**Air-powered vacuum lifter for sheet metal**

**Who needs it and why**
- Sheet-metal shops feeding a laser cutter under a jib crane that has a trolley but no hoist. One operator must pick up, raise, steer and set down a sheet alone.
- There is compressed air at the machine and no electric supply.

**Load and duty**
- Steel sheets up to 300 kg, from 1,250 × 625 to 3,000 × 1,500 mm. The lifter is reset between formats without tools.
- Lifting stroke 1,000 mm; a full load is up in 8 s.
- About 100 lifts a shift, idle between. It must not blow air while it waits.
- Indoors, with oily sheets and scale dust.

**Fits**
- Trolley shackle: needs an eye of 20 mm bore. The crane is rated at 500 kg.
- Air: 0.7 to 0.8 MPa from a hose with a DN 7.2 quick coupling.

**Limits**
- Own mass: 100 kg at most.
- Crane eye to sheet, fully raised: 1.75 m at most.
- Parked floor space: 2.4 × 1.65 m.
- Controls and steering hold lie outside the edge of the widest sheet. The hold takes a 400 N push.

**Safety (EN 13155)**
- Grip at least twice the load.
- Audible warning of low vacuum.
- If the air fails, the sheet stays held for 5 minutes and can still be lowered.
- Release takes two actions and is impossible while a sheet hangs.

**Business**
- 200 a year, middle price class.
- We are a lifting-gear maker with our own machining, cutting, forming, welding and painting. Regular suppliers do castings, forgings, mouldings, extrusions, plating and pneumatics.

## Design

## What hangs on the crane

The sheet weighs 300 kg. I allow 88 kg for the lifter, of which at least 5 kg (rod and eye) stays with the crane. The lift must therefore raise 383 kg × 9.81 = 3.76 kN. It gets 0.65 MPa, because more could overload the crane if the lifter snags.

Other cases that set sizes:
- A stiff plate hangs from the four outer cups only: 2,943 / 4 = 736 N each.
- A person pushes 400 N on the handle.
- The air fails, or a hose bursts, with a sheet in the air.

## Choosing the layout

| Question | Chosen | Alternative | Why it loses |
|---|---|---|---|
| Lift | Air cylinder on the frame | Air hoist above a separate frame | Stacks two devices under the crane, with two sets of controls |
| Which end up | Rod to crane, barrel on frame | Barrel to crane | The lift hose from the control box would have to follow the full stroke |
| Bore | 100 mm | 80 mm | 4,536 mm² × 0.65 MPa = 2.95 kN, too little |
| Cups | Six | Four | They would hold, but leave a long thin sheet unsupported over 1.9 m |
| Beam | 60 × 60 × 4 | 50 × 50 × 4 | About half as much stress again, and 1.8 times the bend |
| Vacuum reserve | Inside the beam | Separate tank | Another vessel and more mass for volume the beam already has |

The 100 mm bore with a 25 mm rod has 7,363 mm² on its rod side: 4.79 kN at 0.65 MPa, so the lift uses 79% of it. The load pulls on the rod, so it cannot buckle it.

## A beam that is also the tank

The beam is 2,130 mm long. With the load on the outer cups, each half carries 1,472 N at 961 mm from the middle, or 1.41 kNm. On 14.9 cm³ that is 95 MPa, and about 105 with the bars' own weight. S235 yields at 235. EN 13155 wants twice the load borne without lasting bend: about 200 MPa. Three times the load, which must not drop, gives about 295. That is past yield, so the beam's plastic reserve has to be worked out, and its wall made thicker if that falls short.

Plates welded in 1,036 mm each side of the middle enclose 27 cm² × 207 cm = 5.6 litres. Nothing may pierce that length except the vacuum port. So the outrigger bolts to tapped pads on the beam's face, and the manifold to lugs behind it. The cylinder stands on a 15 mm seat, 116 mm square, whose four screws come up beside the beam.

## Reaching every sheet format

Three 50 × 50 × 4 crossbars carry two cup holders each. Square sleeves with 2 mm of play slide on the tubes, each clamped by an M8 star knob. Further knobs stop them at the ends. The end bars and holders draw in until the cups cover about 1,080 × 550 mm. Six ball valves shut off unused cups.

## Six cups on one stiff plate

Each cup seals on 200 mm: 31,416 mm² at -60 kPa holds 1,885 N. Six hold 11.3 kN, 3.8 times the load; four still hold 2.6 times.

Each cup swivels 12° on a ball under a sprung stem. With six cups loaded, the beam's ends bend down about 3 mm, so the middle pair hangs 3 mm lower and takes its share. The front springs are stiffer because the outrigger weighs on that side.

## Controls beyond the sheet's edge

A 1,500 mm sheet reaches 750 mm from the lift axis, and 850 mm when it is picked 100 mm off centre. The panel's centre is at 950 mm and the handle's front bar at 1,089 mm. Two 30 × 50 × 2 arms carry them. A 400 N push at the front bar, with the outrigger's weight, gives about 71 MPa at their roots.

## Air logic against dropping a sheet

- **Grip:** an ejector runs only until the beam is at -80 kPa and starts again at -70.
- **Lift:** with less than 60 kPa of vacuum at the cups, the lift regulator gives only 0.17 MPa. That is 1.25 kN, enough for the lifter and some 45 kg.
- **Hold:** a non-return valve and the shut down-valve lock the chamber. A hose-break valve sits on the cylinder.
- **Release:** selector off, then a button. Its signal passes a valve that shuts above 0.07 MPa in the lift line. Pressure alone could deceive, since it is also nil when the piston lies on its top cap. So a second valve feels the middle front stem and opens only once that stem is pushed 14 mm off its hanging stop.
- **Brake:** the lower chamber breathes through a throttle, so trapped air slows the lifter if a load is lost.

## Making 200 a year

At this volume tubes are sawn and plates laser-cut, with no tooling. Only the rubber needs a mould, which 1,200 cups a year carry.

| Pieces | Material | Process |
|---|---|---|
| Beam, crossbars, their sleeves, arms | S235 tube | Saw, drill, weld, powder coat |
| Seat, pads, flanges, braces, regulator bracket | S235 | Laser, tap where needed, powder coat |
| Holder sleeves, guides, manifold | 304 | Saw, weld, passivate |
| Guide necks | 304 | Turn, weld, passivate |
| Stems, ball studs | C45 | Turn, zinc |
| Stem springs | Spring steel | Coil, zinc |
| Ball nuts | 11SMnPb30 | Turn, zinc |
| Cup hubs | 6061-T6 | Turn, mill |
| Cup cores; rubbers | S235; NBR | Laser; mould round the core |
| Control box | DC01 | Laser, bend, weld |
| Handle | S235 tube | Bend |
| Panel, valve plate | 5052-H32 | Laser |
| Panel posts | C360 brass | Turn |

Bought: the cylinder with its ISO 15552 rod end and mountings, swivel eye, filter-regulator, valves, ejector, gauges, knobs, hoses and fittings.

## Hoses, assembly and service

The vacuum and lift hoses (12 mm bore) run along the arms, with the tank and supply tubes tied underneath. Two spiral tubes follow the sliding holder that carries the set-down valve.

1. Weld, leak-test and coat the frame.
2. Fit bars, cups and manifold, then screw the cylinder on from below.
3. Bolt on the outrigger with four M10 screws.
4. Pipe valve plate, posts and panel as an open cassette on the bench and drop it into the box. Once the hoses are off, four screws from behind release it for service. The filter bowl unscrews from outside.
5. Lay the hoses, lock the filter-regulator at 0.65 MPa, proof-load at 125%, and try every interlock, also with a load hanging at the stroke's end.

## Check against the brief

| Target | Verdict |
|---|---|
| 300 kg | Met by calculation: 4.79 kN with the regulator at 0.65 MPa, against 3.76; proof load to be tested |
| Sheet formats, no tools | Met with the 200 mm cups, which close to about 1,080 × 550 mm; the larger ones must still close within 1,250 × 625 |
| Stroke 1,000 mm | Not surely met: cup float takes the first 25 to 28 mm, so a 1,000 mm cylinder would raise the sheet only some 972. This one has 1,030 mm of stroke, which leaves 1,002 from the rod right out. Those 2 mm don't cover the springs' spread or a rod kept off its end, so the cylinder must be longer; by how much is to be worked out |
| Full load up in 8 s | To be tested; estimate 0.19 m/s, about 5.4 s for the whole 1,030 mm, as 0.65 MPa leaves 0.14 across the lift throttle instead of 0.17 |
| 100 lifts a shift | Not shown: the beam's welds see up to about 105 MPa at each lift. Their fatigue life has to be calculated, and the beam's wall made thicker if it is short |
| No air used while idle | Ejector switches off; leakage to be tested |
| Oil and scale | NBR cups and a vacuum filter; life to be tested |
| Eye, air plug, no electricity | Met: 20 mm, DN 7.2 |
| 100 kg; 500 kg crane | Met on the estimate: 88 kg, 388 loaded; to be weighed. The longer cylinder, larger cups, whistle reservoir, shock absorber and any thicker steel must fit into the 12 kg left. A snagged lift would pull 5.15 kN at 0.7 MPa, about 5% over the crane's rating. So the filter-regulator's knob is locked with a key at 0.65 MPa, which limits that to 4.79 kN. With the rod and eye this is only 1% under the rating, which the regulator's spread can use up. So the pull on the crane is to be measured, and the lock set lower if it goes over |
| Eye to sheet 1.75 m | Met: about 1,580 mm |
| Floor 2.4 × 1.65 m | Met: 2,172 × 1,568 mm, everything slid out to its stops; the depth grows by half of what the cups gain in diameter |
| Controls outside the sheet | Met with the sheet up to 100 mm off centre, and then by about 6 mm at the ends of the handle's legs. Arms 100 mm shorter would do only for a centred sheet |
| 400 N on the handle | Arms hold: about 71 MPa, about 183 if one arm takes a push near the handle's corner; yield is 235. The arms' 8 mm flanges, each on a single row of screws, are stressed harder: they are still to be checked, and thickened if they yield. The box's thin walls at the handle's supports are to be tested |
| Grip twice the load | Met with the sheet centred: 2.6 on four cups. With it 100 mm off centre, the worst of the four keeps about 2.0 with the holders slid out, less with them drawn in. That is a miss: the cups must be larger, with their size worked out for drawn-in holders |
| Low-vacuum warning | Missed for light sheets: the whistle opens at 0.18 MPa, so it sounds only above about 52 kg. Below that there is only the gauge. The whistle needs its own small air reservoir and vacuum valve, armed from grip to release, to sound at any load |
| Held 5 minutes, then lowered | To be tested; lowering needs no supply |
| Two-action, locked release | Met by the circuit; to be tested |
| 200 a year; middle price | Processes suit the volume; not costed, which must be done before release |

Trade-offs I accept:
- There is no counterweight, so the empty lifter leans toward the handle by an estimated 4 to 7° and the front cups land first.
- Sheets must be picked within about 100 mm of their middle, because the cylinder has no stop tube to spread side load. Whether its rod bearings take that offset is still to be asked of its maker.
- The middle front cup must always stand on the sheet, or the release stays locked. The rod must not be run right out on the lowest table, for the same reason.
- Sheets are picked with the rod at least half out, so that the lower chamber has air to brake on. A sheet lost higher up can still drive the lifter hard into its end cap; cylinder and trolley are then inspected. A shock absorber at the stroke's end must take that blow; its size has to be worked out, within the 170 mm of height still free, less what the longer cylinder takes.

The model that follows doesn't have the longer cylinder, the larger cups, the whistle reservoir with its valve or the shock absorber yet. We can't release the lifter until these four are in and tested, and the points left open above are settled.

design.py (build123d, millimetres) builds the pieces and their assembly, and ends with product, the parts list, where each made piece names the folder of its shop programs. Its other words: bodies: what moves as one, the first standing still; joins: how the copies of a body hold; joints: a tree, each at 0 in the pose drawn; stops: copies that meet at the end of a range; followers: pushed along until they touch; springs: their two ends; cables: drawn only; order: each copy with the way it comes from, and how far; show: about six seconds of the product at work; stands: false if it is held, hung or bolted down; mounted: what a wall, door or bench holds; part_of: the larger machine; carries: the load of its use; yearly: how many are made in a year; spec: the ratings, loads, sizes and flows of such a product; drives: what moves each axis; tools: tool points with their payload. Part 1 of 3:

FILE: design.py
"""Air-powered vacuum sheet lifter, 300 kg: six cups on three crossbars, under a 100 x 1030 lift cylinder that hangs from a jib crane."""
import math

from build123d import *


UP = (Align.CENTER, Align.CENTER, Align.MIN)
DOWN = (Align.CENTER, Align.CENTER, Align.MAX)
G18, G14, G12 = (9.73, 0.907), (13.16, 1.337), (20.96, 1.814)  # ISO 228 pipe threads: diameter, pitch
FINE = 1.5  # pitch of the metric fine threads
RELIEF, RELIEF_DEEP = 2.5, 1.15  # their run-out grooves
EDGE = 0.5  # lead-in chamfer

# Beam
BEAM, BEAM_WALL, BEAM_R, BEAM_L, BEAM_Z = 60, 4, 6, 2130, 213
BEAM_TOP = BEAM_Z + BEAM / 2
BEAM_STOP_X = 1052
BLANK_X, BLANK_T, BLANK_PLAY = 1036, 4, 0.2  # plates, tacked on a depth gauge, that close the beam as a 5.6 l vacuum reservoir
TANK_PORT_X = -107  # at the back
SEAT, SEAT_T, SEAT_R = 116, 15, 8
ARM_PAD_W, ARM_PAD_H, ARM_PAD_T = 100, 48, 15  # tapped pads behind the arms' flanges leave the reservoir's walls whole
LUG, LUG_L, LUG_HOLE = 20, 30, 6.6  # so do the lugs under the manifold's brackets
LUG_Y = (BEAM + LUG) / 2
SOCKET_D, SOCKET_H, SOCKET_SPIGOT, SOCKET_IN = 20, 6, 17, 5  # G1/4 weld socket

# Crossbars and their sleeves
BAR, BAR_WALL, BAR_R, BAR_L, BAR_X = 50, 4, 6, 830, 1005
BAR_STOP_Y = 400
SLEEVE_PLAY, SLEEVE_WALL, SLEEVE_R, SLEEVE_L, MIDDLE_SLEEVE_L = 1, 4, 8, 70, 80
BEAM_SLEEVE, HOLDER = (size + 2 * (SLEEVE_PLAY + SLEEVE_WALL) for size in (BEAM, BAR))
BAR_Z = BEAM_Z - BEAM_SLEEVE / 2 - BAR / 2
KNOB_D, KNOB_H, KNOB_HUB, KNOB_HUB_H, KNOB_M, KNOB_PITCH = 40, 26, 14, 13, 8, 1.25  # DIN 6336
WELD_NUT_AF, WELD_NUT_H, KNOB_HOLE, WELD_NUT_PILOT = 14, 6.5, 10.5, 0.9  # DIN 929, M8
CLAMP_STUD, STOP_STUD = 25, 16

# Cup holders and stems; heights from the floor
CUP_Y = 345
GUIDE_D, GUIDE_WALL, GUIDE_Z, GUIDE_L = 28, 2.5, 103, 140  # drawn tube
GUIDE_NECK, GUIDE_NECK_L, GUIDE_NECK_T, GUIDE_NECK_PLAY = 16.5, 16, 3, 0.2  # the bush that is welded into its top
GUIDE_BORE, GUIDE_TOP = GUIDE_D - 2 * GUIDE_WALL, GUIDE_Z + GUIDE_L + GUIDE_NECK_T
STEM_X = (HOLDER + GUIDE_D) / 2
STEM_Z, STEM_L, STEM_D, STEM_STEP, STEM_PLAY, STEM_THREAD_L, STEM_TAP = 88.5, 236, 16, 66, 0.5, 54, 16  # it runs in grease; the play outlasts the guide's welding
FLOAT_DOWN, FLOAT_UP = 25, GUIDE_Z - STEM_Z
MIDDLE_DROP = 3  # the middle cups hang lower by as much as the beam bends, so that all six share a stiff plate
FLOATS = [FLOAT_DOWN + MIDDLE_DROP * middle for middle in (0, 0, 1, 1, 0, 0)]
WASHER_D, WASHER_T, FOOT_HOLE, FOOT_T, STEM_NUT_H = 30, 3, 10.5, 2.5, 14.8
SPRING_D, SPRING_FREE = 22, 107  # inside the guides
SPRINGS = {"Stem spring": (2.8, 16), "Rear spring": (2, 11)}  # wire, coils: the front row carries the outrigger too, so the lifter parks level
SPRING_L = GUIDE_TOP - GUIDE_NECK_L - STEM_Z - STEM_STEP

# Set-down valve under the middle front holder: its lever feels that stem rise when the frame comes to rest on its cups
TRIP_CUP, TRIP_WASHER_D = 3, 50
TRIP_PAD_W, TRIP_PAD_L, TRIP_PAD_T = 34, 44, 8
TRIP_W, TRIP_L, TRIP_H, TRIP_SHAFT, TRIP_PORT_X = 28, 44, 24, 6, 7
TRIP_SCREWS = [(i * 7, i * 12) for i in (-1, 1)]
LEVER_L, LEVER_W, LEVER_T, LEVER_Y, ROLLER_D, ROLLER_W = 50, 10, 3, 26, 18, 7
LEVER_FREE, LEVER_OPENS, LEVER_TRAVEL = 33, 10, 50  # degrees: below level at rest; from there until the valve opens, and to the lever's end
TRIP_Z = BAR_Z - HOLDER / 2 - TRIP_PAD_T - TRIP_H / 2
LEVER_SLOPE = math.degrees(math.asin((TRIP_Z - STEM_Z - ROLLER_D / 2) / LEVER_L))
PILOT_TUBE, COIL_R, COIL_PITCH, COIL_TURNS, COIL_Y, COIL_Z = 4, 14, 36, 10, -800, 97  # two spiral tubes, wound into each other, follow the holder along its bar

# Cups
CUP_D, LIP, LIP_T = 200, 6, 2  # sealing circle, and the lip's land outside it
CUP_BOSS_D, CUP_SHOULDER_D, CUP_SHOULDER_Z, SKIN = 140, 156, 16, 4
CORE_D, CORE_T, CORE_Z, CORE_KEY_D, CORE_KEY_R, CORE_KEYS = 124, 8, 20, 10, 46, 6
PAD_D, PAD_Z, CUP_THROAT = 24, 6, 38  # pads that keep the sheet flat and off the spigot
HUB_Z = CORE_Z + CORE_T
HUB_M, HUB_SPIGOT, HUB_SEAT_D, HUB_SQUEEZE, HUB_NUT_H = 16, 18, 44, 0.8, 8  # the flange seals on the rubber at 20%; a nut locks the spigot
HUB_FLANGE_D, HUB_FLANGE_Z, HUB_D, HUB_AF, HUB_BODY_Z, HUB_H = 72, 8, 38, 32, 29, 40
HUB_PORT_Z, HUB_PORT_CORE, HUB_PORT_TAP, HUB_AIRWAY, HUB_AIRWAY_Z = 19, 11.8, 9, 8, 20
CUP_TAIL_D, CUP_TAIL_H, CUP_TAIL_KEY = 19, 14, 8
BALL_D, BALL_SEAT, BALL_NECK, BALL_COLLAR, BALL_COLLAR_H, BALL_M, BALL_STUD, BALL_FLAT, BALL_AF, BALL_PLAY = 22, 22.2, 11, 14.6, 4, 10, 16, 9.8, 12, 0.3
BALL_Z = HUB_Z + HUB_H
BALL_NUT_M, BALL_NUT_AF, BALL_NUT_SKIRT, BALL_NUT_CROWN, BALL_NUT_MOUTH, SWIVEL = 30, 36, 10, 9, 15.1, 12

# Manifold
MANIFOLD, MANIFOLD_WALL, MANIFOLD_R, MANIFOLD_L, MANIFOLD_Y, MANIFOLD_CAP_T = 25, 2, 3, 1600, 142, 2
MANIFOLD_Z = BEAM_TOP + MANIFOLD / 2
SOCKET_TOP = BEAM_TOP + MANIFOLD + SOCKET_H
VALVE_X = (-760, -650, -55, 55, 650, 760)
BRACKET_X, BRACKET_L, BRACKET_WALL, BRACKET_R = 430, 145, 3, 4
BRACKET_M, BRACKET_HOLE, BRACKET_SINK, RIVET_NUT_L, RIVET_NUT_THREAD = 6, 9, 10, 13, 8  # a screw from below, into a rivet nut
COLLAR, COLLAR_WALL, COLLAR_R, COLLAR_L = 32, 3, 5, 25  # the collar round the manifold at each bracket
VALVE_L, VALVE_THREAD, VALVE_AF, VALVE_BORE, VALVE_BALL, VALVE_STEM, VALVE_H, VALVE_GRIP = 42, 9, 20, 8, 11.2, 5, 27, 24
TAIL_HEX_H, TAIL_L, CUP_HOSE, MAIN_HOSE, MAIN_BORE = 6, 22, 12, 18, 12
FEED_TURN, FEED_H, FEED_REACH = 225, 20, 12
UNION_M, UNION_THREAD, UNION_D = 20, 8, 23  # cap nuts let the main hoses come off

# Lift cylinder, bought: rod end, mounting holes, pilots and ports to ISO 15552
BORE, STROKE, ROD_OUT = 100, 1030, 500  # the cups' float takes up to 28 of the stroke
CYLINDER_Z = BEAM_TOP + SEAT_T
CAP, CAP_T, CAP_R = 112, 35, 6
PISTON_T, CYLINDER_PLAY, POCKET_D, POCKET_L = 48, 0.1, 36, 26
BARREL_L, BARREL_D, LOBE_D, LOBE_BLEND = STROKE + PISTON_T, 108, 19, 4
CYLINDER_TOP = CYLINDER_Z + 2 * CAP_T + BARREL_L
TIE_SQUARE, TIE_M, TIE_TAP, TIE_NUT_D = 89, 10, 18, 15.5
PILOT_D, PILOT_H, NOSE_H = 55, 4, 24
PORT_TAP, PORT_WAY, NEEDLE_Y = 14, 12, 30
ROD_D, ROD_M, ROD_THREAD, ROD_WH, ROD_AF, ROD_FLATS = 25, 20, 40, 51, 22, 12
ROD_L = STROKE + CAP_T + ROD_WH  # to the shoulder under its thread
PISTON_Z = CYLINDER_Z + CAP_T + ROD_OUT
ROD_Z = PISTON_Z + PISTON_T
EYE_Z, EYE_D, EYE_W, EYE_BORE = 86, 46, 18, 20  # swivel eye for the trolley's shackle
SWIVEL_AF, SWIVEL_SHANK, SWIVEL_D, SWIVEL_H, SWIVEL_RACE, SWIVEL_RACE_Z, SWIVEL_PIN = 30, 30, 42, 52, 32, 34, 20
ROD_ENGAGED, LOCK_NUT_H, EYE_PIN_D, EYE_PIN_Z = 26, 10, 6, 18  # a spring pin through swivel and rod, drilled together, keeps the thread from unscrewing
SWIVEL_Z = ROD_Z + ROD_L + ROD_THREAD - ROD_ENGAGED
BANJO_L, BANJO_Z, BANJO_REACH = 36, 18, 26
BREATHER_L, BREATHER_SCREW_D, BREATHER_SCREW_L, BREATHER_NUT_AF, BREATHER_NUT_H = 30, 6, 8, 10, 3  # the lower port's exhaust throttle

# Filter-regulator, upright behind the top cap, where the crane's hose comes down
REGULATOR, REGULATOR_NECK, REGULATOR_NECK_H, REGULATOR_R, REGULATOR_TURN = 40, 30, 12, 128, 45
HANGER_W, HANGER_L, HANGER_T, HANGER_TIE_R, HANGER_TIE_D = 44, 170, 4, 158, 8  # its bracket, with a hole to tie that hose to

# Outrigger
ARM_W, ARM_H, ARM_WALL, ARM_R, ARM_X, ARM_Z, ARM_DROP = 30, 50, 2, 4, 107, 209, 3.9
FLANGE_W, FLANGE_H, FLANGE_T, FLANGE_BOLT_M, FLANGE_BOLT_X, FLANGE_BOLT_Z = 105, 64, 8, 10, 36, 218
FLANGE_Y = -BEAM / 2 - ARM_PAD_T
ARM_Y = FLANGE_Y - FLANGE_T
ROOT_TIE_Y, TIES_Y, STRAP_W, STRAP_T = 50, (190, 435), 4.8, 1.3
HOSE_DROP, HOSE_SAG, ROOT_HOSE_DROP = {-1: -5, 1: 6}, {-1: 0, 1: 5}, -10  # below the arm's axis, at and between the ties; the left hose runs high, clear of the middle holder's knob
UNDER_ARM = {-1: 8, 1: 10}  # the reservoir's tube and the supply tube run under the arms

# Control box, in the panel's frame: x across, y up the slope, z out of the panel's face
PANEL_Y, PANEL_Z, PANEL_SLOPE = -950, 246, 46
PANEL_W, PANEL_H, PANEL_T, PANEL_R = 400, 300, 3, 4
BOX_W, BOX_H, BOX_D, BOX_T, BOX_R, BOX_GAP, RIM_GAP = 380, 270, 135, 2, 2, 0.5, 0.6
VENT_D, VENT_Z, VENTS_X = 12, 20, (-120, -30, 0, 30, 120)  # exhaust and drain holes in the lower wall
BOX_PLATE_W, BOX_PLATE_H, BOX_PLATE_T, BOX_PLATE_Y, BOX_BOLT_X, BOX_BOLT_Y, BOX_BOLT_M = 360, 110, 6, 10, 140, 35, 6
WINDOW_D, WINDOW_X = 70, 42  # they lighten the box plate
VALVE_PLATE_W, VALVE_PLATE_H, VALVE_PLATE_T = 368, 258, 8  # with posts and panel it makes a cassette that is piped on the bench and lifts out whole
DECK = BOX_T + VALVE_PLATE_T - BOX_D
POST_AF, POST_L, POST_M, POST_STUD, POST_TAP, POST_X, POST_Y = 8, -PANEL_T - DECK, 5, 7.5, 10, 102, 100
GAUGE_X, CONTROL_X, CONTROL_Y = 53, 150, 54
GAUGE_D, GAUGE_RIM, GAUGE_DIAL, GAUGE_DEEP, GAUGE_PORT, GAUGE_HOLE, GAUGE_ARBOR = 50, 60, 43, 26, 46, 50.5, 2
CONTROL_M, CONTROL_HOLE, BEZEL_D, BEZEL_H, BUTTON_D, BUTTON_TRAVEL = 22, 22.5, 33, 12, 25, 3  # IEC 60947-5-1, 22 mm
CONTROL_W, CONTROL_DEEP, THROTTLE_Z = 32, 58, -28
BUTTON_PORTS = {"on": (-22, 4), "P": (-36, 4)}  # z, tube
CONTROL_PORTS = {"selector": {"off": (-22, 4), "on": (-36, 4), "P": (-50, 4)}, "release": BUTTON_PORTS, "up": BUTTON_PORTS, "down": {"P": (-50, 8)}}
LEGEND_W, LEGEND_L, LEGEND_T = 42, 32, 1
HANDLE_D, HANDLE_WALL, HANDLE_X, HANDLE_TIP, HANDLE_FOOT, HANDLE_R = 30, 2, 230, 116, -200, 60
BRACE_X, BRACE_T, BRACE_TOP, BRACE_NOSE, BRACE_DEEP = 62, 4, 6, 56, 124  # the lower edge lies level, clear of the sheet
STAY_Y, STAY_W, STAY_T, STAY_TOP = 85, 40, 6, 4  # the legs' stays, under the panel's edge
BULKHEAD_M, BULKHEAD_HOLE, BULKHEAD_HEX_H, BULKHEAD_L, BULKHEAD_Y = 16, 16.5, 7, 24, 105
BULKHEAD_X = {"vacuum": -68, "tank": -34, "supply": 34, "lift": 68}
PILOT_BULKHEAD_M, PILOT_BULKHEAD_AF, PILOT_BULKHEAD_HOLE, PILOT_BULKHEAD_PASS = 12, 17, 12.5, 24  # for the set-down valve's tubes
PILOT_BULKHEADS = {"in": (-22, -70), "out": (22, -70)}
BULKHEAD_PASS, BOWL_D, BOWL_L, BOWL_M, BOWL_NECK, BOWL_HOLE, BOWL_PASS = 28, 36, 55, 30, 9, 38, 48  # the box's floor lets the fittings and the vacuum filter's bowl pass
EAR_T, EAR, STUB = 4.5, 7, 10  # feet and push-in ports of the units in the box
UNITS = {  # place (x, y, turn), body (width, length, height), ports (y along the body, tube)
    "Distributor": ((56, 38, 90), (22, 104, 20), {"in": (-42, 10), "lift": (-20, 10), "ejector": (0, 6), "up": (16, 4), "gauge": (30, 4), "selector": (44, 4)}),
    "Lift regulator": ((90, -28, 90), (40, 56, 36), {"in": (-19, 10), "pilot": (0, 4), "out": (19, 10)}),
    "Lift valve": ((-2, -16, 270), (24, 72, 28), {"up": (28, 4), "P": (4, 10), "A": (-20, 10)}),
    "Lift block": ((20, 64, 270), (22, 92, 20), {"hose": (-12, 10), "down": (8, 8), "sensor": (24, 4), "switch": (38, 4)}),
    "Load sensor": ((-56, 40, 90), (18, 50, 24), {"load": (-17, 4), "in": (2, 4), "out": (17, 4)}),
    "Vacuum switch": ((92, -66, 270), (26, 84, 24), {"gauge": (-35, 4), "cups": (-21, 4), "P": (-3, 4), "good": (11, 4)}),
    "Grip valve": ((-22, 12, 270), (22, 84, 26), {"grip": (34, 4), "out": (10, 8), "in": (-10, 8), "release": (-34, 4)}),
    "Ejector": ((-14, -44, 90), (20, 64, 24), {"P": (-22, 6)}),
    "Vacuum filter": ((146, 96, 90), (44, 44, 20), {"in": (-15, 8), "tap": (-1, 4), "out": (14, 10)}),
}
TAPPED_PORTS = {"Ejector": (16, G18), "Lift block": (-35, G14), "Vacuum switch": (30, G18)}  # for the two check valves and the whistle
CHECK_H, CHECK_FORK, LIFT_CHECK_H, WHISTLE_H = 22, 8, 18, 36
BOWL_SPOT = UNITS["Vacuum filter"][0][:2]

PANEL_AT = Location((0, PANEL_Y, PANEL_Z), (PANEL_SLOPE, 0, 0))
ARM_WAY = Vector(0, -math.cos(math.radians(ARM_DROP)), -math.sin(math.radians(ARM_DROP)))
ARM_L = (Vector(0, ARM_Y, ARM_Z) - (PANEL_AT * Pos(0, 0, -BOX_D - BOX_PLATE_T)).position).dot(Plane(PANEL_AT).z_dir) / -ARM_WAY.dot(Plane(PANEL_AT).z_dir)
TIE_SPOTS = [(i * TIE_SQUARE / 2, j * TIE_SQUARE / 2) for i in (-1, 1) for j in (-1, 1)]
ARM_BOLTS_X = [i * (ARM_X + j * FLANGE_BOLT_X) for i in (-1, 1) for j in (-1, 1)]
BOX_BOLTS = [(i * BOX_BOLT_X, BOX_PLATE_Y + j * BOX_BOLT_Y) for i in (-1, 1) for j in (-1, 1)]
POSTS = [(i * POST_X, j * POST_Y) for i in (-1, 0, 1) for j in (-1, 0, 1) if i or j]
GAUGES = [(-GAUGE_X, CONTROL_Y), (GAUGE_X, CONTROL_Y)]
CONTROLS = {"selector": (-CONTROL_X, CONTROL_Y), "release": (-CONTROL_X, -CONTROL_Y), "up": (CONTROL_X, CONTROL_Y), "down": (CONTROL_X, -CONTROL_Y)}
BULKHEADS = [(x, BULKHEAD_Y) for x in BULKHEAD_X.values()]
UNIT_AT = {name: Location((x, y, DECK), (0, 0, turn)) for name, ((x, y, turn), _, _) in UNITS.items()}
UNIT_SCREWS = [tuple((UNIT_AT[name] * Pos(0, i * (body[1] / 2 + EAR))).position)[:2] for name, (_, body, _) in UNITS.items() for i in (-1, 1)]


def aim(point, way):
    """A place whose z axis looks along way."""
    turns = {(0, 0, 1): (0, 0, 0), (0, 0, -1): (180, 0, 0), (1, 0, 0): (0, 90, 0), (-1, 0, 0): (0, -90, 0), (0, 1, 0): (-90, 0, 0), (0, -1, 0): (90, 0, 0)}
    return Location(point, turns[way])


def half_section(points):
    """The half section (radius, z) of a round piece."""
    with BuildSketch(Plane.XZ) as section:
        with BuildLine():
            Polyline(*points, close=True)
        make_face()
    return section.sketch


def tube_section(w, h, wall, r, plane):
    with BuildSketch(plane) as section:
        RectangleRounded(w, h, r)
        RectangleRounded(w - 2 * wall, h - 2 * wall, r - wall, mode=Mode.SUBTRACT)
    return section.sketch


def hexagon(across_flats, z=0):
    with BuildSketch(Plane.XY.offset(z)) as section:
        RegularPolygon(across_flats / 2, 6, major_radius=False)
    return section.sketch


def chamfered(d, z0, z1, c=EDGE):
    """The outside of a plain round piece, with a lead-in at each end."""
    return [(d / 2 - c, z0), (d / 2, z0 + c), (d / 2, z1 - c), (d / 2 - c, z1)]


def drill_point(d):
    return d / 2 / math.tan(math.radians(59))


# ---- Frame

def make_beam():
    with BuildPart() as beam:
        extrude(tube_section(BEAM, BEAM, BEAM_WALL, BEAM_R, Plane.YZ), BEAM_L / 2, both=True)
        with Locations((-BEAM_STOP_X, 0, BEAM / 2), (BEAM_STOP_X, 0, BEAM / 2)):
            Hole(KNOB_HOLE / 2, 2 * BEAM_WALL)
        with Locations(Location((TANK_PORT_X, BEAM / 2, 0), (-90, 0, 0))):
            Hole(SOCKET_SPIGOT / 2, 2 * BEAM_WALL)
    return beam.part


def make_blanking_plate():
    with BuildPart() as plate:
        with BuildSketch():
            RectangleRounded(BEAM - 2 * BEAM_WALL - BLANK_PLAY, BEAM - 2 * BEAM_WALL - BLANK_PLAY, BEAM_R - BEAM_WALL)
        extrude(amount=BLANK_T)
    return plate.part


def make_cylinder_seat():
    with BuildPart() as seat:
        with BuildSketch():
            RectangleRounded(SEAT, SEAT, SEAT_R)
            Circle(PILOT_D / 2 + 0.25, mode=Mode.SUBTRACT)  # locates the cylinder's pilot
        extrude(amount=SEAT_T)
        with Locations(*TIE_SPOTS):
            Hole(5.5)
    return seat.part


ARM_PAD_HOLES = [(i * FLANGE_BOLT_X, FLANGE_BOLT_Z - BEAM_Z) for i in (-1, 1)]


def make_arm_pad():
    with BuildPart() as pad:
        with BuildSketch():
            RectangleRounded(ARM_PAD_W, ARM_PAD_H, 4)
        extrude(amount=ARM_PAD_T)
        with Locations(*ARM_PAD_HOLES):
            Hole(FLANGE_BOLT_M / 2)
    return pad.part


def make_bracket_lug():
    with BuildPart() as lug:
        Box(LUG, LUG, LUG_L, align=UP)
        Hole(LUG_HOLE / 2)
    return lug.part


SOCKET_OUTSIDE = [*chamfered(SOCKET_SPIGOT, -SOCKET_IN, 0)[:2], (SOCKET_SPIGOT / 2, 0), (SOCKET_D / 2, 0), *chamfered(SOCKET_D, 0, SOCKET_H)[2:]]


def make_socket():
    with BuildPart() as socket:
        revolve(half_section([(0, -SOCKET_IN), *SOCKET_OUTSIDE, (0, SOCKET_H)]), Axis.Z)
        Hole(G14[0] / 2)
    return socket.part


def make_crossbar():
    with BuildPart() as bar:
        extrude(tube_section(BAR, BAR, BAR_WALL, BAR_R, Plane.XZ), BAR_L / 2, both=True)
        with Locations((0, -BAR_STOP_Y, BAR / 2), (0, BAR_STOP_Y, BAR / 2)):
            Hole(KNOB_HOLE / 2, 2 * BAR_WALL)
    return bar.part


def make_sleeve(size, length):
    """A sleeve along y, with a hole for the clamp screw on its -x side."""
    with BuildPart() as sleeve:
        extrude(tube_section(size, size, SLEEVE_WALL, SLEEVE_R, Plane.XZ), length / 2, both=True)
        with Locations(Location((-size / 2, 0, 0), (0, -90, 0))):
            Hole(KNOB_HOLE / 2, 2 * SLEEVE_WALL)
    return sleeve.part


def make_beam_sleeve():
    return make_sleeve(BEAM_SLEEVE, SLEEVE_L)


def make_middle_sleeve():
    return make_sleeve(HOLDER, MIDDLE_SLEEVE_L)


def make_holder_sleeve():
    return make_sleeve(HOLDER, SLEEVE_L)


# ---- Stems and cups

def make_stem_guide():
    return make_ring(GUIDE_BORE, GUIDE_D, GUIDE_L)


GUIDE_SPIGOT, GUIDE_SPIGOT_Z = GUIDE_BORE - GUIDE_NECK_PLAY, GUIDE_NECK_T - GUIDE_NECK_L
GUIDE_NECK_OUTSIDE = [*chamfered(GUIDE_SPIGOT, GUIDE_SPIGOT_Z, 0)[:2], (GUIDE_SPIGOT / 2, 0), (GUIDE_D / 2, 0), *chamfered(GUIDE_D, 0, GUIDE_NECK_T)[2:]]
GUIDE_NECK_INSIDE = [(GUIDE_NECK / 2 + EDGE, GUIDE_SPIGOT_Z), (GUIDE_NECK / 2, GUIDE_SPIGOT_Z + EDGE), (GUIDE_NECK / 2, GUIDE_NECK_T)]


def make_guide_neck():
    """The stem's upper bearing and the spring's seat; its flange lies on the guide's end."""
    with BuildPart() as neck:
        revolve(half_section([*GUIDE_NECK_OUTSIDE, *GUIDE_NECK_INSIDE[::-1]]), Axis.Z)
    return neck.part


STEM_BODY = GUIDE_BORE - STEM_PLAY
STEM_OUTSIDE = [*chamfered(STEM_BODY, 0, STEM_STEP), (STEM_D / 2, STEM_STEP), *chamfered(STEM_D, 0, STEM_L, 2)[2:]]


def make_stem():
    with BuildPart() as stem:
        revolve(half_section([(0, 0), *STEM_OUTSIDE, (0, STEM_L)]), Axis.Z)
        Cylinder(BALL_M / 2, STEM_TAP, align=UP, mode=Mode.SUBTRACT)
    return stem.part


def make_ring(inside, outside, height):
    with BuildPart() as ring:
        with BuildSketch():
            Circle(outside / 2)
            Circle(inside / 2, mode=Mode.SUBTRACT)
        extrude(amount=height)
    return ring.part


def make_spring(name):
    return make_ring(SPRING_D - 2 * SPRINGS[name][0], SPRING_D, SPRING_L)


def make_stem_spring():
    return make_spring("Stem spring")


def make_rear_spring():
    return make_spring("Rear spring")


def make_trip_washer():
    """A wide foot washer, on which the set-down valve's roller runs however the stem has turned."""
    return make_ring(FOOT_HOLE, TRIP_WASHER_D, FOOT_T)


def make_trip_pad():
    with BuildPart() as pad:
        with BuildSketch():
            RectangleRounded(TRIP_PAD_W, TRIP_PAD_L, 4)
        extrude(amount=TRIP_PAD_T)
        with Locations(*TRIP_SCREWS):
            Hole(2)
    return pad.part


BALL_SHOULDER = STEM_Z - FOOT_T - BALL_Z
BALL_LAND = BALL_SHOULDER + FOOT_T - EDGE  # centres the foot washer
BALL_NECK_Z = math.sqrt(BALL_D**2 - BALL_NECK**2) / 2
BALL_SHANK = [(BALL_NECK / 2, BALL_NECK_Z), (BALL_NECK / 2, BALL_SHOULDER - BALL_COLLAR_H), (BALL_COLLAR / 2, BALL_SHOULDER - BALL_COLLAR_H), (BALL_COLLAR / 2, BALL_SHOULDER),
              (BALL_M / 2, BALL_SHOULDER), (BALL_M / 2, BALL_LAND), (BALL_M / 2 - RELIEF_DEEP, BALL_LAND), (BALL_M / 2 - RELIEF_DEEP, BALL_LAND + RELIEF), (BALL_M / 2, BALL_LAND + RELIEF),
              *chamfered(BALL_M, 0, BALL_SHOULDER + BALL_STUD, 1)[2:]]


def make_ball_stud():
    with BuildPart() as stud:
        Sphere(BALL_D / 2)
        split(bisect_by=Plane.XY.offset(-BALL_FLAT))
        revolve(half_section([(0, BALL_NECK_Z), *BALL_SHANK, (0, BALL_SHOULDER + BALL_STUD)]), Axis.Z)
        with Locations(*[(i * (BALL_AF + BALL_COLLAR) / 2, 0, BALL_SHOULDER) for i in (-1, 1)]):
            Box(BALL_COLLAR, BALL_COLLAR, BALL_COLLAR_H, align=DOWN, mode=Mode.SUBTRACT)  # spanner flats
    return stud.part


BALL_CONE = (BALL_D + BALL_PLAY) / 2 * math.sqrt(2)  # the 45 degree seat, where it would meet the axis
BALL_NUT_INSIDE = [(BALL_NUT_M / 2, -BALL_NUT_SKIRT), (BALL_NUT_M / 2, -RELIEF), (BALL_NUT_M / 2 + 0.25, -RELIEF), (BALL_NUT_M / 2 + 0.25, 0), (BALL_SEAT / 2, 0),
                   (BALL_SEAT / 2, BALL_CONE - BALL_SEAT / 2), (BALL_NUT_MOUTH / 2, BALL_CONE - BALL_NUT_MOUTH / 2), (BALL_NUT_MOUTH / 2, BALL_NUT_CROWN)]
BALL_NUT_OUTSIDE = chamfered(BALL_NUT_AF + 6, -BALL_NUT_SKIRT, BALL_NUT_CROWN, 3)


def make_ball_nut():
    with BuildPart() as nut:
        extrude(hexagon(BALL_NUT_AF, -BALL_NUT_SKIRT), BALL_NUT_SKIRT + BALL_NUT_CROWN)
        revolve(half_section([*BALL_NUT_OUTSIDE, *BALL_NUT_INSIDE[::-1]]), Axis.Z, mode=Mode.INTERSECT)
    return nut.part


HUB_OUTSIDE = [*chamfered(HUB_M, -HUB_SPIGOT, 0, 1)[:2], (HUB_M / 2, -RELIEF), (HUB_M / 2 - RELIEF_DEEP, -RELIEF), (HUB_M / 2 - RELIEF_DEEP, 0), (HUB_SEAT_D / 2, 0), (HUB_SEAT_D / 2, SKIN - HUB_SQUEEZE),
               *chamfered(HUB_FLANGE_D, SKIN - HUB_SQUEEZE, HUB_FLANGE_Z, 1), (HUB_D / 2, HUB_FLANGE_Z), (HUB_D / 2, HUB_BODY_Z), (BALL_NUT_M / 2 - RELIEF_DEEP, HUB_BODY_Z),
               (BALL_NUT_M / 2 - RELIEF_DEEP, HUB_BODY_Z + RELIEF), (BALL_NUT_M / 2, HUB_BODY_Z + RELIEF), *chamfered(BALL_NUT_M, 0, HUB_H, 1)[2:]]
HUB_APEX = HUB_H - (BALL_D + 0.05) / 2 / math.sin(math.radians(59))


def make_cup_hub():
    with BuildPart() as hub:
        socket = [(BALL_SEAT / 2, HUB_H), (BALL_SEAT / 2, HUB_APEX + drill_point(BALL_SEAT)), (0, HUB_APEX)]
        airway = [(0, HUB_AIRWAY_Z + drill_point(HUB_AIRWAY)), (HUB_AIRWAY / 2, HUB_AIRWAY_Z), (HUB_AIRWAY / 2, -HUB_SPIGOT)]
        revolve(half_section([*HUB_OUTSIDE, *socket, *airway]), Axis.Z)
        with Locations(*[(i * (HUB_AF + HUB_D) / 2, 0, HUB_FLANGE_Z) for i in (-1, 1)]):
            Box(HUB_D, HUB_D, HUB_H, align=UP, mode=Mode.SUBTRACT)  # spanner flats
        with Locations(Location((HUB_AF / 2, 0, HUB_PORT_Z), (0, 90, 0))):
            CounterBoreHole(HUB_PORT_CORE / 2, G14[0] / 2, HUB_PORT_TAP, HUB_AF / 2 - 1)
    return hub.part


def make_cup_core():
    with BuildPart() as core:
        with BuildSketch():
            Circle(CORE_D / 2)
            with PolarLocations(CORE_KEY_R, CORE_KEYS):
                Circle(CORE_KEY_D / 2, mode=Mode.SUBTRACT)  # the rubber keys through these
        extrude(amount=CORE_T)
        Hole(HUB_M / 2)
    return core.part


CUP_TOP, CUP_ROOF = HUB_Z + SKIN, CORE_Z - SKIN
CUP_OUTSIDE = [(CUP_D / 2 + LIP, 0), (CUP_D / 2 + LIP, LIP_T), (CUP_SHOULDER_D / 2, CUP_SHOULDER_Z), (CUP_SHOULDER_D / 2 - 2, CUP_SHOULDER_Z + 3), (CUP_BOSS_D / 2, CUP_SHOULDER_Z + 4),
               (CUP_BOSS_D / 2 - 1, CUP_TOP - 3), (CUP_BOSS_D / 2 - 4, CUP_TOP), (HUB_SEAT_D / 2 + 1, CUP_TOP), (HUB_SEAT_D / 2 + 0.5, HUB_Z)]
CUP_INSIDE = [(CUP_THROAT / 2, CORE_Z), (CUP_THROAT / 2 + 1, CUP_ROOF), (CORE_D / 2, CUP_ROOF), (CUP_D / 2, 0)]


def make_suction_cup():
    """Drawn free; the sheet is drawn up against the pads."""
    with BuildPart() as cup:
        revolve(half_section([*CUP_OUTSIDE, *CUP_INSIDE]), Axis.Z)
        with BuildSketch(Plane.XY.offset(CORE_Z)):
            Circle(CORE_D / 2)
            with PolarLocations(CORE_KEY_R, CORE_KEYS):
                Circle(CORE_KEY_D / 2, mode=Mode.SUBTRACT)
        extrude(amount=CORE_T, mode=Mode.SUBTRACT)
        with Locations((0, 0, PAD_Z)):
            with PolarLocations(CORE_KEY_R, CORE_KEYS, 180 / CORE_KEYS):
                Cone(PAD_D / 2 - 1.5, PAD_D / 2, CUP_ROOF - PAD_Z, align=UP)
    return cup.part


# ---- Manifold

def make_manifold_tube():
    with BuildPart() as tube:
        extrude(tube_section(MANIFOLD, MANIFOLD, MANIFOLD_WALL, MANIFOLD_R, Plane.YZ), MANIFOLD_L / 2, both=True)
        with Locations(*[(x, 0, MANIFOLD / 2) for x in (*VALVE_X, 0)]):
            Hole(SOCKET_SPIGOT / 2, 2 * MANIFOLD_WALL)
    return tube.part


def make_manifold_cap():
    with BuildPart() as cap:
        with BuildSketch():
            RectangleRounded(MANIFOLD, MANIFOLD, MANIFOLD_R)
        extrude(amount=MANIFOLD_CAP_T)
    return cap.part


def make_manifold_collar():
    with BuildPart() as collar:
        extrude(tube_section(COLLAR, COLLAR, COLLAR_WALL, COLLAR_R, Plane.YZ), COLLAR_L / 2, both=True)
    return collar.part


BRACKET_END = MANIFOLD_Y - MANIFOLD / 2 - COLLAR_WALL  # the manifold lies against its collars' front walls


def make_manifold_bracket():
    with BuildPart() as bracket:
        extrude(tube_section(MANIFOLD, MANIFOLD, BRACKET_WALL, BRACKET_R, Plane.XZ.offset(-BRACKET_END)), BRACKET_L)
        with Locations(Location((0, LUG_Y, -MANIFOLD / 2), (180, 0, 0))):
            CounterSinkHole(BRACKET_HOLE / 2, BRACKET_SINK / 2, 2 * BRACKET_WALL, 90)
    return bracket.part


# ---- Lift cylinder: a bought unit, whose seals, bearings and cushions stay undrawn

def make_barrel():
    with BuildPart() as barrel:
        with BuildSketch() as section:
            Circle(BARREL_D / 2)
            for turn in (45, 135):
                SlotCenterToCenter(TIE_SQUARE * math.sqrt(2), LOBE_D, rotation=turn)
            fillet(section.vertices().filter_by(lambda v: math.hypot(v.X, v.Y) < BARREL_D / 2 + 0.1), LOBE_BLEND)
            Circle(BORE / 2, mode=Mode.SUBTRACT)
        extrude(amount=BARREL_L)
    return barrel.part


def make_cap(pilot, rod=False):
    """An end cap, from the barrel's end outward; the port and the captive cushion screw look to +x."""
    with BuildPart() as cap:
        with BuildSketch():
            RectangleRounded(CAP, CAP, CAP_R)
        extrude(amount=CAP_T)
        revolve(half_section([(0, CAP_T), (PILOT_D / 2, CAP_T), *chamfered(PILOT_D, 0, CAP_T + pilot, 1)[2:], (0, CAP_T + pilot)]), Axis.Z)
        Cylinder(POCKET_D / 2, POCKET_L, align=UP, mode=Mode.SUBTRACT)
        if rod:
            with Locations((0, 0, CAP_T + pilot)):
                CounterBoreHole((ROD_D + CYLINDER_PLAY) / 2, POCKET_D / 2, 2)
        with Locations(*[(x, y, CAP_T) for x, y in TIE_SPOTS]):
            CounterBoreHole(TIE_M / 2, TIE_NUT_D / 2, EDGE, TIE_TAP)
        with Locations(aim((CAP / 2, 0, CAP_T / 2), (1, 0, 0))):
            CounterBoreHole(PORT_WAY / 2, G12[0] / 2, PORT_TAP, CAP / 2)
        with Locations(aim((CAP / 2, NEEDLE_Y, CAP_T / 2), (1, 0, 0))):
            Hole(5, 2)
            Box(1, 6, 3.5, align=DOWN, mode=Mode.SUBTRACT)
    return cap.part


def make_piston_rod():
    """The cylinder's moving part: the rod on its piston."""
    tip = ROD_L + ROD_THREAD
    with BuildPart() as rod:
        revolve(half_section([(0, -PISTON_T), *chamfered(BORE - CYLINDER_PLAY, -PISTON_T, 0), (0, 0)]), Axis.Z)
        revolve(half_section([(0, 0), (ROD_D / 2, 0), *chamfered(ROD_D, 0, ROD_L, 1)[2:], (ROD_M / 2, ROD_L), *chamfered(ROD_M, 0, tip, 1)[2:], (0, tip)]), Axis.Z)
        with Locations(*[(i * (ROD_AF + ROD_D) / 2, 0, ROD_L - ROD_FLATS) for i in (-1, 1)]):
            Box(ROD_D, ROD_D, ROD_FLATS, align=UP, mode=Mode.SUBTRACT)
        with Locations(aim((0, 0, tip - ROD_ENGAGED + EYE_PIN_Z), (0, 1, 0))):
            Hole(EYE_PIN_D / 2)
    return rod.part


def make_regulator_bracket():
    """Along x from the cylinder's axis: one screw holds it, and its hollow end, round the nose, keeps it from turning."""
    with BuildPart() as bracket:
        with BuildSketch() as face:
            Rectangle(HANGER_L, HANGER_W, align=(Align.MIN, Align.CENTER))
            fillet(face.vertices().group_by(Axis.X)[-1], 12)
            for x, d in ((0, PILOT_D + 0.5), (TIE_SQUARE / math.sqrt(2), TIE_M + 0.5), (REGULATOR_R, REGULATOR_NECK + 0.5), (HANGER_TIE_R, HANGER_TIE_D)):
                with Locations((x, 0)):
                    Circle(d / 2, mode=Mode.SUBTRACT)
        extrude(amount=HANGER_T)
    return bracket.part


# ---- Outrigger and control box

ARM_MITRE = 90 - PANEL_SLOPE + ARM_DROP


def make_arm():
    """Along -y from the flange; the root is cut to stand upright, the far end to lie on the box plate."""
    with BuildPart() as arm:
        extrude(tube_section(ARM_W, ARM_H, ARM_WALL, ARM_R, Plane.XZ.offset(-ARM_H)), ARM_L + 2 * ARM_H)
        split(bisect_by=Plane(Location((0, 0, 0), (90 - ARM_DROP, 0, 0))))
        split(bisect_by=Plane(Location((0, -ARM_L, 0), (90 - ARM_MITRE, 0, 0))), keep=Keep.BOTTOM)
    return arm.part


FLANGE_HOLES = [(i * FLANGE_BOLT_X, FLANGE_BOLT_Z - ARM_Z) for i in (-1, 1)]


def make_arm_flange():
    with BuildPart() as flange:
        with BuildSketch():
            RectangleRounded(FLANGE_W, FLANGE_H, 4)
            with Locations(*FLANGE_HOLES):
                Circle(FLANGE_BOLT_M / 2 + 0.5, mode=Mode.SUBTRACT)
        extrude(amount=FLANGE_T)
    return flange.part


def make_box_plate():
    with BuildPart() as plate:
        with BuildSketch():
            with Locations((0, BOX_PLATE_Y)):
                RectangleRounded(BOX_PLATE_W, BOX_PLATE_H, 8)
                with GridLocations(2 * WINDOW_X, 0, 2, 1):
                    Circle(WINDOW_D / 2, mode=Mode.SUBTRACT)
        extrude(amount=BOX_PLATE_T)
        with Locations(*BOX_BOLTS):
            Hole(BOX_BOLT_M / 2 + 0.5)
    return plate.part


BOX_WALL_H, BOX_BEND = BOX_D - PANEL_T - RIM_GAP, BOX_R + BOX_T
BOX_LONG, BOX_SHORT = BOX_W - 2 * BOX_T + 2, BOX_H - 2 * (BOX_T + BOX_GAP)  # the walls lap by half, and the corner welds close the gaps


def channel(width, plane):
    with BuildSketch(plane) as section:
        RectangleRounded(width, 2 * BOX_WALL_H, BOX_BEND, align=(Align.CENTER, Align.MIN))
        with Locations((0, BOX_T)):
            RectangleRounded(width - 2 * BOX_T, 2 * BOX_WALL_H, BOX_R, align=(Align.CENTER, Align.MIN), mode=Mode.SUBTRACT)
        Rectangle(width, BOX_WALL_H, align=(Align.CENTER, Align.MIN), mode=Mode.INTERSECT)
    return section.sketch


def make_control_box():
    with BuildPart() as box:
        extrude(channel(BOX_W, Plane.XZ), BOX_H / 2 - BOX_BEND - 1, both=True)
        extrude(channel(BOX_H, Plane.YZ), BOX_W / 2 - BOX_BEND - 1, both=True)
        with BuildSketch(Plane.XY.offset(BOX_BEND + 1)):
            with GridLocations(0, BOX_H - BOX_T, 1, 2):
                Rectangle(BOX_LONG, BOX_T)
            with GridLocations(BOX_W - BOX_T, 0, 2, 1):
                Rectangle(BOX_T, BOX_SHORT)
        extrude(amount=BOX_WALL_H - BOX_BEND - 1)
        with Locations(*BOX_BOLTS):
            Hole(BOX_BOLT_M / 2 + 1)
        with Locations(*BULKHEADS):
            Hole(BULKHEAD_PASS / 2)
        with Locations(*PILOT_BULKHEADS.values()):
            Hole(PILOT_BULKHEAD_PASS / 2)
        with Locations(BOWL_SPOT):
            Hole(BOWL_PASS / 2)
        with Locations(*[Location((x, -BOX_H / 2, VENT_Z), (90, 0, 0)) for x in VENTS_X]):
            Hole(VENT_D / 2, 2 * BOX_T)
    return box.part


def make_handle():
    with BuildPart() as handle:
        with BuildLine() as way:
            FilletPolyline((-HANDLE_X, HANDLE_TIP), (-HANDLE_X, HANDLE_FOOT), (HANDLE_X, HANDLE_FOOT), (HANDLE_X, HANDLE_TIP), radius=HANDLE_R)
        with BuildSketch(Plane((-HANDLE_X, HANDLE_TIP, 0), z_dir=(0, -1, 0))):
            Circle(HANDLE_D / 2)
            Circle(HANDLE_D / 2 - HANDLE_WALL, mode=Mode.SUBTRACT)
        sweep(path=way.wire())
    return handle.part


def make_handle_brace():
    """Flat, with x up the panel's slope and y out of the panel."""
    with BuildPart() as brace:
        with BuildSketch():
            with BuildLine():
                Polyline((-BOX_H / 2, -BRACE_TOP), (HANDLE_FOOT, -BRACE_TOP), (HANDLE_FOOT, -BRACE_NOSE), (-BOX_H / 2, -BRACE_DEEP), close=True)
            make_face()
            with Locations((HANDLE_FOOT, 0)):
                Circle(HANDLE_D / 2, mode=Mode.SUBTRACT)
        extrude(amount=BRACE_T)
    return brace.part


STAY_L = HANDLE_X - BOX_W / 2 - math.sqrt((HANDLE_D / 2) ** 2 - STAY_TOP**2)


def make_handle_stay():
    with BuildPart() as stay:
        with BuildSketch():
            Rectangle(STAY_L, STAY_W, align=(Align.MIN, Align.CENTER))
        extrude(amount=STAY_T)
    return stay.part


def make_valve_plate():
    with BuildPart() as plate:
        with BuildSketch():
            RectangleRounded(VALVE_PLATE_W, VALVE_PLATE_H, 10)
        extrude(amount=VALVE_PLATE_T)
        for spots, d in ((BOX_BOLTS, BOX_BOLT_M), (BULKHEADS, BULKHEAD_HOLE), (PILOT_BULKHEADS.values(), PILOT_BULKHEAD_HOLE), ([BOWL_SPOT], BOWL_HOLE), (POSTS, POST_M), (UNIT_SCREWS, 4)):
            with Locations(*spots):
                Hole(d / 2)
    return plate.part


POST_STUD_OUTSIDE = [*chamfered(POST_M, -POST_STUD, 0)[:2], (POST_M / 2, -1.2), (POST_M / 2 - 0.6, -1.2), (POST_M / 2 - 0.6, 0)]


def make_panel_post():
    with BuildPart() as post:
        extrude(hexagon(POST_AF), POST_L)
        revolve(half_section([(0, -POST_STUD), *POST_STUD_OUTSIDE, (0, 0)]), Axis.Z)
        with Locations((0, 0, POST_L)):
            Hole(2, POST_TAP)
    return post.part


def make_panel():
    with BuildPart() as panel:
        with BuildSketch() as face:
            with BuildLine():
                for i in (-1, 1):
                    ThreePointArc((-PANEL_W / 2, i * BOX_H / 2), (0, i * PANEL_H / 2), (PANEL_W / 2, i * BOX_H / 2))
                    Line((i * PANEL_W / 2, -BOX_H / 2), (i * PANEL_W / 2, BOX_H / 2))
            make_face()
            fillet(face.vertices(), PANEL_R)
            for spots, d in ((POSTS, 4.5), (GAUGES, GAUGE_HOLE), (CONTROLS.values(), CONTROL_HOLE)):
                with Locations(*spots):
                    Circle(d / 2, mode=Mode.SUBTRACT)
        extrude(amount=PANEL_T, dir=(0, 0, 1))
    return panel.part


def make_legend_plate():
    with BuildPart() as plate:
        with BuildSketch() as face:
            Circle(LEGEND_W / 2)
            Rectangle(LEGEND_L, LEGEND_W, align=(Align.MIN, Align.CENTER))
            fillet(face.vertices().group_by(Axis.X)[-1], 1.5)
            Circle(CONTROL_HOLE / 2, mode=Mode.SUBTRACT)
        extrude(amount=LEGEND_T)
    return plate.part


# ---- Bought: fasteners, swivel and knobs

def make_cap_screw(d, length):
    head, key = {4: (7, 3), 6: (10, 5), 8: (13, 6), 10: (16, 8)}[d]
    with BuildPart() as screw:
        revolve(half_section([(0, -length), (d / 2 - 0.5, -length), (d / 2, 0.5 - length), (d / 2, 0), (head / 2, 0), (head / 2, 0.9 * d), (head / 2 - 0.1 * d, d), (0, d)]), Axis.Z)
        extrude(hexagon(key, d), -0.55 * d, mode=Mode.SUBTRACT)
    return screw.part


def make_panel_screw():
    with BuildPart() as screw:
        revolve(half_section([(0, -10), (1.5, -10), (2, -9.5), (2, 0), (3.8, 0), (3.8, 0.4), (3, 1.5), (1.7, 2.2), (0, 2.2)]), Axis.Z)
        extrude(hexagon(2.5, 2.2), -1.3, mode=Mode.SUBTRACT)
    return screw.part


def make_nut(d, across_flats, height):
    with BuildPart() as nut:
        extrude(hexagon(across_flats), height)
        revolve(half_section([(d / 2, 0), *chamfered(1.16 * across_flats, 0, height, 0.08 * across_flats), (d / 2, height)]), Axis.Z, mode=Mode.INTERSECT)
    return nut.part


def make_weld_nut():
    with BuildPart() as nut:
        add(make_nut(KNOB_M, WELD_NUT_AF, WELD_NUT_H))
        Cylinder(KNOB_HOLE / 2 - 0.05, WELD_NUT_PILOT, align=DOWN)
        Hole(KNOB_M / 2)
    return nut.part


def make_rivet_nut():
    body, head, plain = BRACKET_HOLE / 2, BRACKET_SINK / 2, RIVET_NUT_L - RIVET_NUT_THREAD
    with BuildPart() as nut:  # without the bulge that it throws up behind the wall
        revolve(half_section([(3.5, 0), (head, 0), (body, head - body), (body, RIVET_NUT_L), (BRACKET_M / 2, RIVET_NUT_L), (BRACKET_M / 2, plain), (3.5, plain)]), Axis.Z)
    return nut.part


def make_spring_pin():
    bore = EYE_PIN_D - 2.4
    with BuildPart() as pin:
        revolve(half_section([(bore / 2, -SWIVEL_AF / 2), *chamfered(EYE_PIN_D, -SWIVEL_AF / 2, SWIVEL_AF / 2), (bore / 2, SWIVEL_AF / 2)]), Axis.Z)
        Box(EYE_PIN_D, 0.7, SWIVEL_AF, align=(Align.MIN, Align.CENTER, Align.CENTER), mode=Mode.SUBTRACT)
    return pin.part


def make_swivel_body():
    with BuildPart() as body:
        extrude(hexagon(SWIVEL_AF), SWIVEL_SHANK)
        revolve(half_section([(0, SWIVEL_SHANK), *chamfered(SWIVEL_D, SWIVEL_SHANK, SWIVEL_H, 2), (0, SWIVEL_H)]), Axis.Z)
        Cylinder(ROD_M / 2, ROD_ENGAGED + 2, align=UP, mode=Mode.SUBTRACT)
        with Locations(aim((0, 0, EYE_PIN_Z), (0, 1, 0))):
            Hole(EYE_PIN_D / 2)
        with Locations((0, 0, SWIVEL_RACE_Z - 0.1)):
            Cylinder(SWIVEL_RACE / 2 + 0.05, 10.1, align=UP, mode=Mode.SUBTRACT)  # room of the thrust bearing
            Cylinder(SWIVEL_PIN / 2 + 0.05, SWIVEL_H, align=UP, mode=Mode.SUBTRACT)
    return body.part

def make_swivel_eye():
    with BuildPart() as eye:
        with Locations((0, 0, SWIVEL_RACE_Z)):
            Cylinder(SWIVEL_RACE / 2, 10, align=UP)
            Cylinder(SWIVEL_PIN / 2, SWIVEL_H + 2 - SWIVEL_RACE_Z, align=UP)
        with Locations((0, 0, SWIVEL_H + 0.5)):
            Cylinder(SWIVEL_RACE / 2, 8, align=UP)
        with BuildSketch(Plane.XZ) as lug:
            with Locations((0, EYE_Z)):
                Circle(EYE_D / 2)
                Rectangle(SWIVEL_PIN, EYE_Z - SWIVEL_H - 4, align=(Align.CENTER, Align.MAX))
                Circle(EYE_BORE / 2, mode=Mode.SUBTRACT)
        extrude(lug.sketch, EYE_W / 2, both=True)
    return eye.part


def make_knob():
    with BuildPart() as knob:
        with BuildSketch(Plane.XY.offset(KNOB_HUB_H)) as star:
            Circle(KNOB_D / 2)
            with PolarLocations(KNOB_D * 0.56, 7):
                Circle(KNOB_D * 0.15, mode=Mode.SUBTRACT)
            fillet(star.vertices(), KNOB_D * 0.06)
        extrude(amount=KNOB_H - KNOB_HUB_H)
        with Locations((0, 0, KNOB_H - KNOB_D * 0.9)):
            Sphere(KNOB_D * 0.9, mode=Mode.INTERSECT)
        Cylinder(KNOB_HUB / 2, KNOB_HUB_H, align=UP)
        Cylinder(4.5, 15, align=UP, mode=Mode.SUBTRACT)
    return knob.part


def make_knob_stud(length):
    with BuildPart() as stud:
        revolve(half_section([(0, -length), *chamfered(KNOB_M, -length, 0, 0.75)[:2], (KNOB_M / 2, 0), (4.5, 0), (4.5, 15), (0, 15)]), Axis.Z)
    return stud.part


def make_handle_plug():
    with BuildPart() as plug:
        bore = HANDLE_D / 2 - HANDLE_WALL
        ribs = [point for z in (-12, -8, -4) for point in ((bore - 1, z - 1), (bore + 0.02, z), (bore - 1, z))]  # ribs 0.5 proud when free, drawn as they lie folded in the tube
        revolve(half_section([(0, 0), (bore - 2, 0), (bore - 2, -14), (bore - 1, -14), *ribs, (bore - 1, 0), (HANDLE_D / 2, 0), (HANDLE_D / 2, 3), (HANDLE_D / 2 - 2, 5), (0, 5)]), Axis.Z)
    return plug.part


def make_cable_tie(drop, room, tube):
    """Closed round an arm, the hose on its -x side and the tube under it."""
    with BuildSketch() as bundle:
        RectangleRounded(ARM_W, ARM_H, ARM_R)
        with Locations((-(ARM_W + MAIN_HOSE) / 2, -drop)):
            Circle(MAIN_HOSE / 2 + room)
        with Locations((0, -(ARM_H + tube) / 2)):
            Circle((tube + room) / 2 + 0.2)
        make_hull(bundle.edges())
    with BuildPart() as tie:
        with BuildSketch():
            offset(bundle.sketch, STRAP_T)
            with Locations((ARM_W / 2 - 8, ARM_H / 2)):
                Rectangle(8, 6, align=(Align.CENTER, Align.MIN))
            add(bundle.sketch, mode=Mode.SUBTRACT)
        extrude(amount=STRAP_W / 2, both=True)
    return tie.part


# ---- Bought: air and vacuum parts

def make_ball_valve():
    """Along x, the male end at -x."""
    with BuildPart() as body:
        with BuildSketch(Plane.YZ.offset(VALVE_THREAD - VALVE_L / 2)):
            Circle(VALVE_AF / 2 - 0.5)
        extrude(amount=VALVE_L - VALVE_THREAD - 1)
        for x, length in ((VALVE_L / 2, -VALVE_THREAD - 2), (VALVE_THREAD - VALVE_L / 2, 5)):
            with BuildSketch(Plane.YZ.offset(x)):
                RegularPolygon(VALVE_AF / 2, 6, major_radius=False)
            extrude(amount=length)
        with BuildSketch(Plane.YZ.offset(-VALVE_L / 2)):
            Circle(G14[0] / 2)
        extrude(amount=VALVE_THREAD + 1)
        Cylinder(VALVE_STEM / 2 + 2.5, 0.62 * VALVE_H, align=UP)
        with Locations(Location((VALVE_L / 2, 0, 0), (0, 90, 0))):
            CounterBoreHole(VALVE_BORE / 2, G14[0] / 2, VALVE_THREAD)
        Sphere(VALVE_BALL / 2 + 0.15, mode=Mode.SUBTRACT)
        Cylinder(VALVE_STEM / 2 + 0.1, VALVE_H, align=UP, mode=Mode.SUBTRACT)
    return body.part


def make_valve_handle():
    low = 0.62 * VALVE_H + 0.3
    with BuildPart() as handle:
        Sphere(VALVE_BALL / 2)
        Cylinder(VALVE_STEM / 2, low + 1, align=UP)
        Cylinder(VALVE_BORE / 2, VALVE_L, rotation=(0, 90, 0), mode=Mode.SUBTRACT)
        with BuildSketch(Plane.XY.offset(low)):
            Circle(VALVE_STEM / 2 + 2.5)
            SlotOverall(VALVE_GRIP, 5.5)
        extrude(amount=VALVE_H - low)
    return handle.part


def barb(bore, z):
    """Half section of a hose tail that starts at z."""
    teeth = [point for k in (10, 14, 18) for point in ((bore / 2 - 0.3, z + k), (bore / 2, z + k))]
    return [(bore / 2, z), (bore / 2, z + 6), *teeth, (bore / 2 - 0.5, z + TAIL_L), (bore / 2 - 1, z + TAIL_L)]


def make_valve_tail():
    with BuildPart() as tail:
        revolve(half_section([(0, -8), (G14[0] / 2, -8), (G14[0] / 2, TAIL_HEX_H), *barb(8, TAIL_HEX_H), (0, TAIL_HEX_H + TAIL_L)]), Axis.Z)
        extrude(hexagon(17), TAIL_HEX_H)
        Hole(2.9)
    return tail.part


def make_ferrule(bore=8, hose=CUP_HOSE):
    with BuildPart() as ferrule:
        revolve(half_section([(bore / 2, 0), (hose / 2 + 1, 0), (hose / 2 + 1, TAIL_L), (hose / 2, TAIL_L), (hose / 2, 2), (bore / 2, 2)]), Axis.Z)
    return ferrule.part


FEED_TAIL, CHECK_TAIL = aim((FEED_REACH, 0, FEED_H), (1, 0, 0)), aim((BANJO_REACH, 0, BANJO_Z), (1, 0, 0))


def make_feed_elbow():
    with BuildPart() as elbow:
        Cylinder(G14[0] / 2, VALVE_THREAD, align=DOWN)
        extrude(hexagon(17), TAIL_HEX_H)
        with Locations((0, 0, TAIL_HEX_H)):
            Box(2 * FEED_REACH, 20, FEED_H + 10 - TAIL_HEX_H, align=UP)
        add(FEED_TAIL * make_main_barb())
        with Locations(Location((0, 0, -VALVE_THREAD), (180, 0, 0))):
            Hole(4.5, VALVE_THREAD + FEED_H)
        with Locations(Location((FEED_REACH, 0, FEED_H), (0, 90, 0))):
            Hole(MAIN_BORE / 2 - 1, FEED_REACH + 4)
    return elbow.part


def make_main_barb():
    with BuildPart() as tail:
        revolve(half_section([(MAIN_BORE / 2 - 1, 0), (UNION_M / 2, 0), (UNION_M / 2, UNION_THREAD), (MAIN_BORE / 2, UNION_THREAD), *barb(MAIN_BORE, 0)[2:]]), Axis.Z)
    return tail.part


def make_union_nut():
    with BuildPart() as nut:
        revolve(half_section([(UNION_M / 2, 0), *chamfered(UNION_D, 0, TAIL_L, 1), (MAIN_HOSE / 2, TAIL_L), (MAIN_HOSE / 2, TAIL_L - 6), (UNION_M / 2, UNION_THREAD + 2)]), Axis.Z)
        with Locations(*[(i * (UNION_D - 0.5), 0, 0) for i in (-1, 1)]):
            Box(UNION_D, UNION_D, TAIL_L, align=UP, mode=Mode.SUBTRACT)
    return nut.part


def make_push_in(tube, length=STUB):
    """A push-in port along +z, as it stands on a unit."""
    with BuildPart() as stub:
        r = tube / 2 + 2.5
        revolve(half_section([(0, 0), (r, 0), (r, length - 2.5), (r - 1.5, length - 2.5), (r - 1.5, length - 1), (r, length - 1), (r, length), (tube / 2, length), (tube / 2, 1), (0, 1)]), Axis.Z)
    return stub.part


def make_push_in_stud(tube, height=8):
    with BuildPart() as fitting:
        Cylinder(G14[0] / 2, 8, align=DOWN)
        extrude(hexagon(17), height)
        add(Pos(0, 0, height) * make_push_in(tube))
        Hole(tube / 2 - 1)
    return fitting.part


def make_cup_tail():
    """A push-in stud that is tightened through its bore with a hexagon key."""
    with BuildPart() as tail:
        Cylinder(G14[0] / 2, 8, align=DOWN)
        Cylinder(CUP_TAIL_D / 2, CUP_TAIL_H, align=UP)
        add(Pos(0, 0, CUP_TAIL_H) * make_push_in(CUP_HOSE))
        extrude(hexagon(CUP_TAIL_KEY, -8), 8 + CUP_TAIL_H + STUB, mode=Mode.SUBTRACT)
    return tail.part


def make_load_check():
    """A banjo valve along z, which shuts if its hose bursts; the hose leaves along x."""
    with BuildPart() as valve:
        Cylinder(G12[0] / 2, 11, align=DOWN)
        extrude(hexagon(24), 4)
        revolve(half_section([(0, 4), (13, 4), (13, 30), (0, 30)]), Axis.Z)
        extrude(hexagon(22, 30), BANJO_L - 30)
        with Locations(CHECK_TAIL):
            Cylinder(UNION_D / 2 - 0.5, BANJO_REACH, align=DOWN)
        add(CHECK_TAIL * make_main_barb())
        with Locations(CHECK_TAIL):
            Hole(MAIN_BORE / 2 - 1, BANJO_REACH)
        with Locations(Location((0, 0, -11), (180, 0, 0))):
            Hole(5, 11 + BANJO_Z + 4)
    return valve.part


def make_breather():
    """An exhaust throttle in a sintered silencer; a nut locks its slotted needle screw."""
    with BuildPart() as breather:
        revolve(half_section([(0, -11), (G12[0] / 2, -11), (G12[0] / 2, 7), (10, 7), (7.5, BREATHER_L), (0, BREATHER_L)]), Axis.Z)
        extrude(hexagon(24), 7)
        extrude(hexagon(BREATHER_NUT_AF, BREATHER_L), BREATHER_NUT_H)
        with Locations((0, 0, BREATHER_L + BREATHER_SCREW_L)):
            Cylinder(BREATHER_SCREW_D / 2, BREATHER_SCREW_L, align=DOWN)
            Box(1, BREATHER_SCREW_D, 2, align=DOWN, mode=Mode.SUBTRACT)
        with Locations(Location((0, 0, -11), (180, 0, 0))):
            Hole(6, 26)
    return breather.part
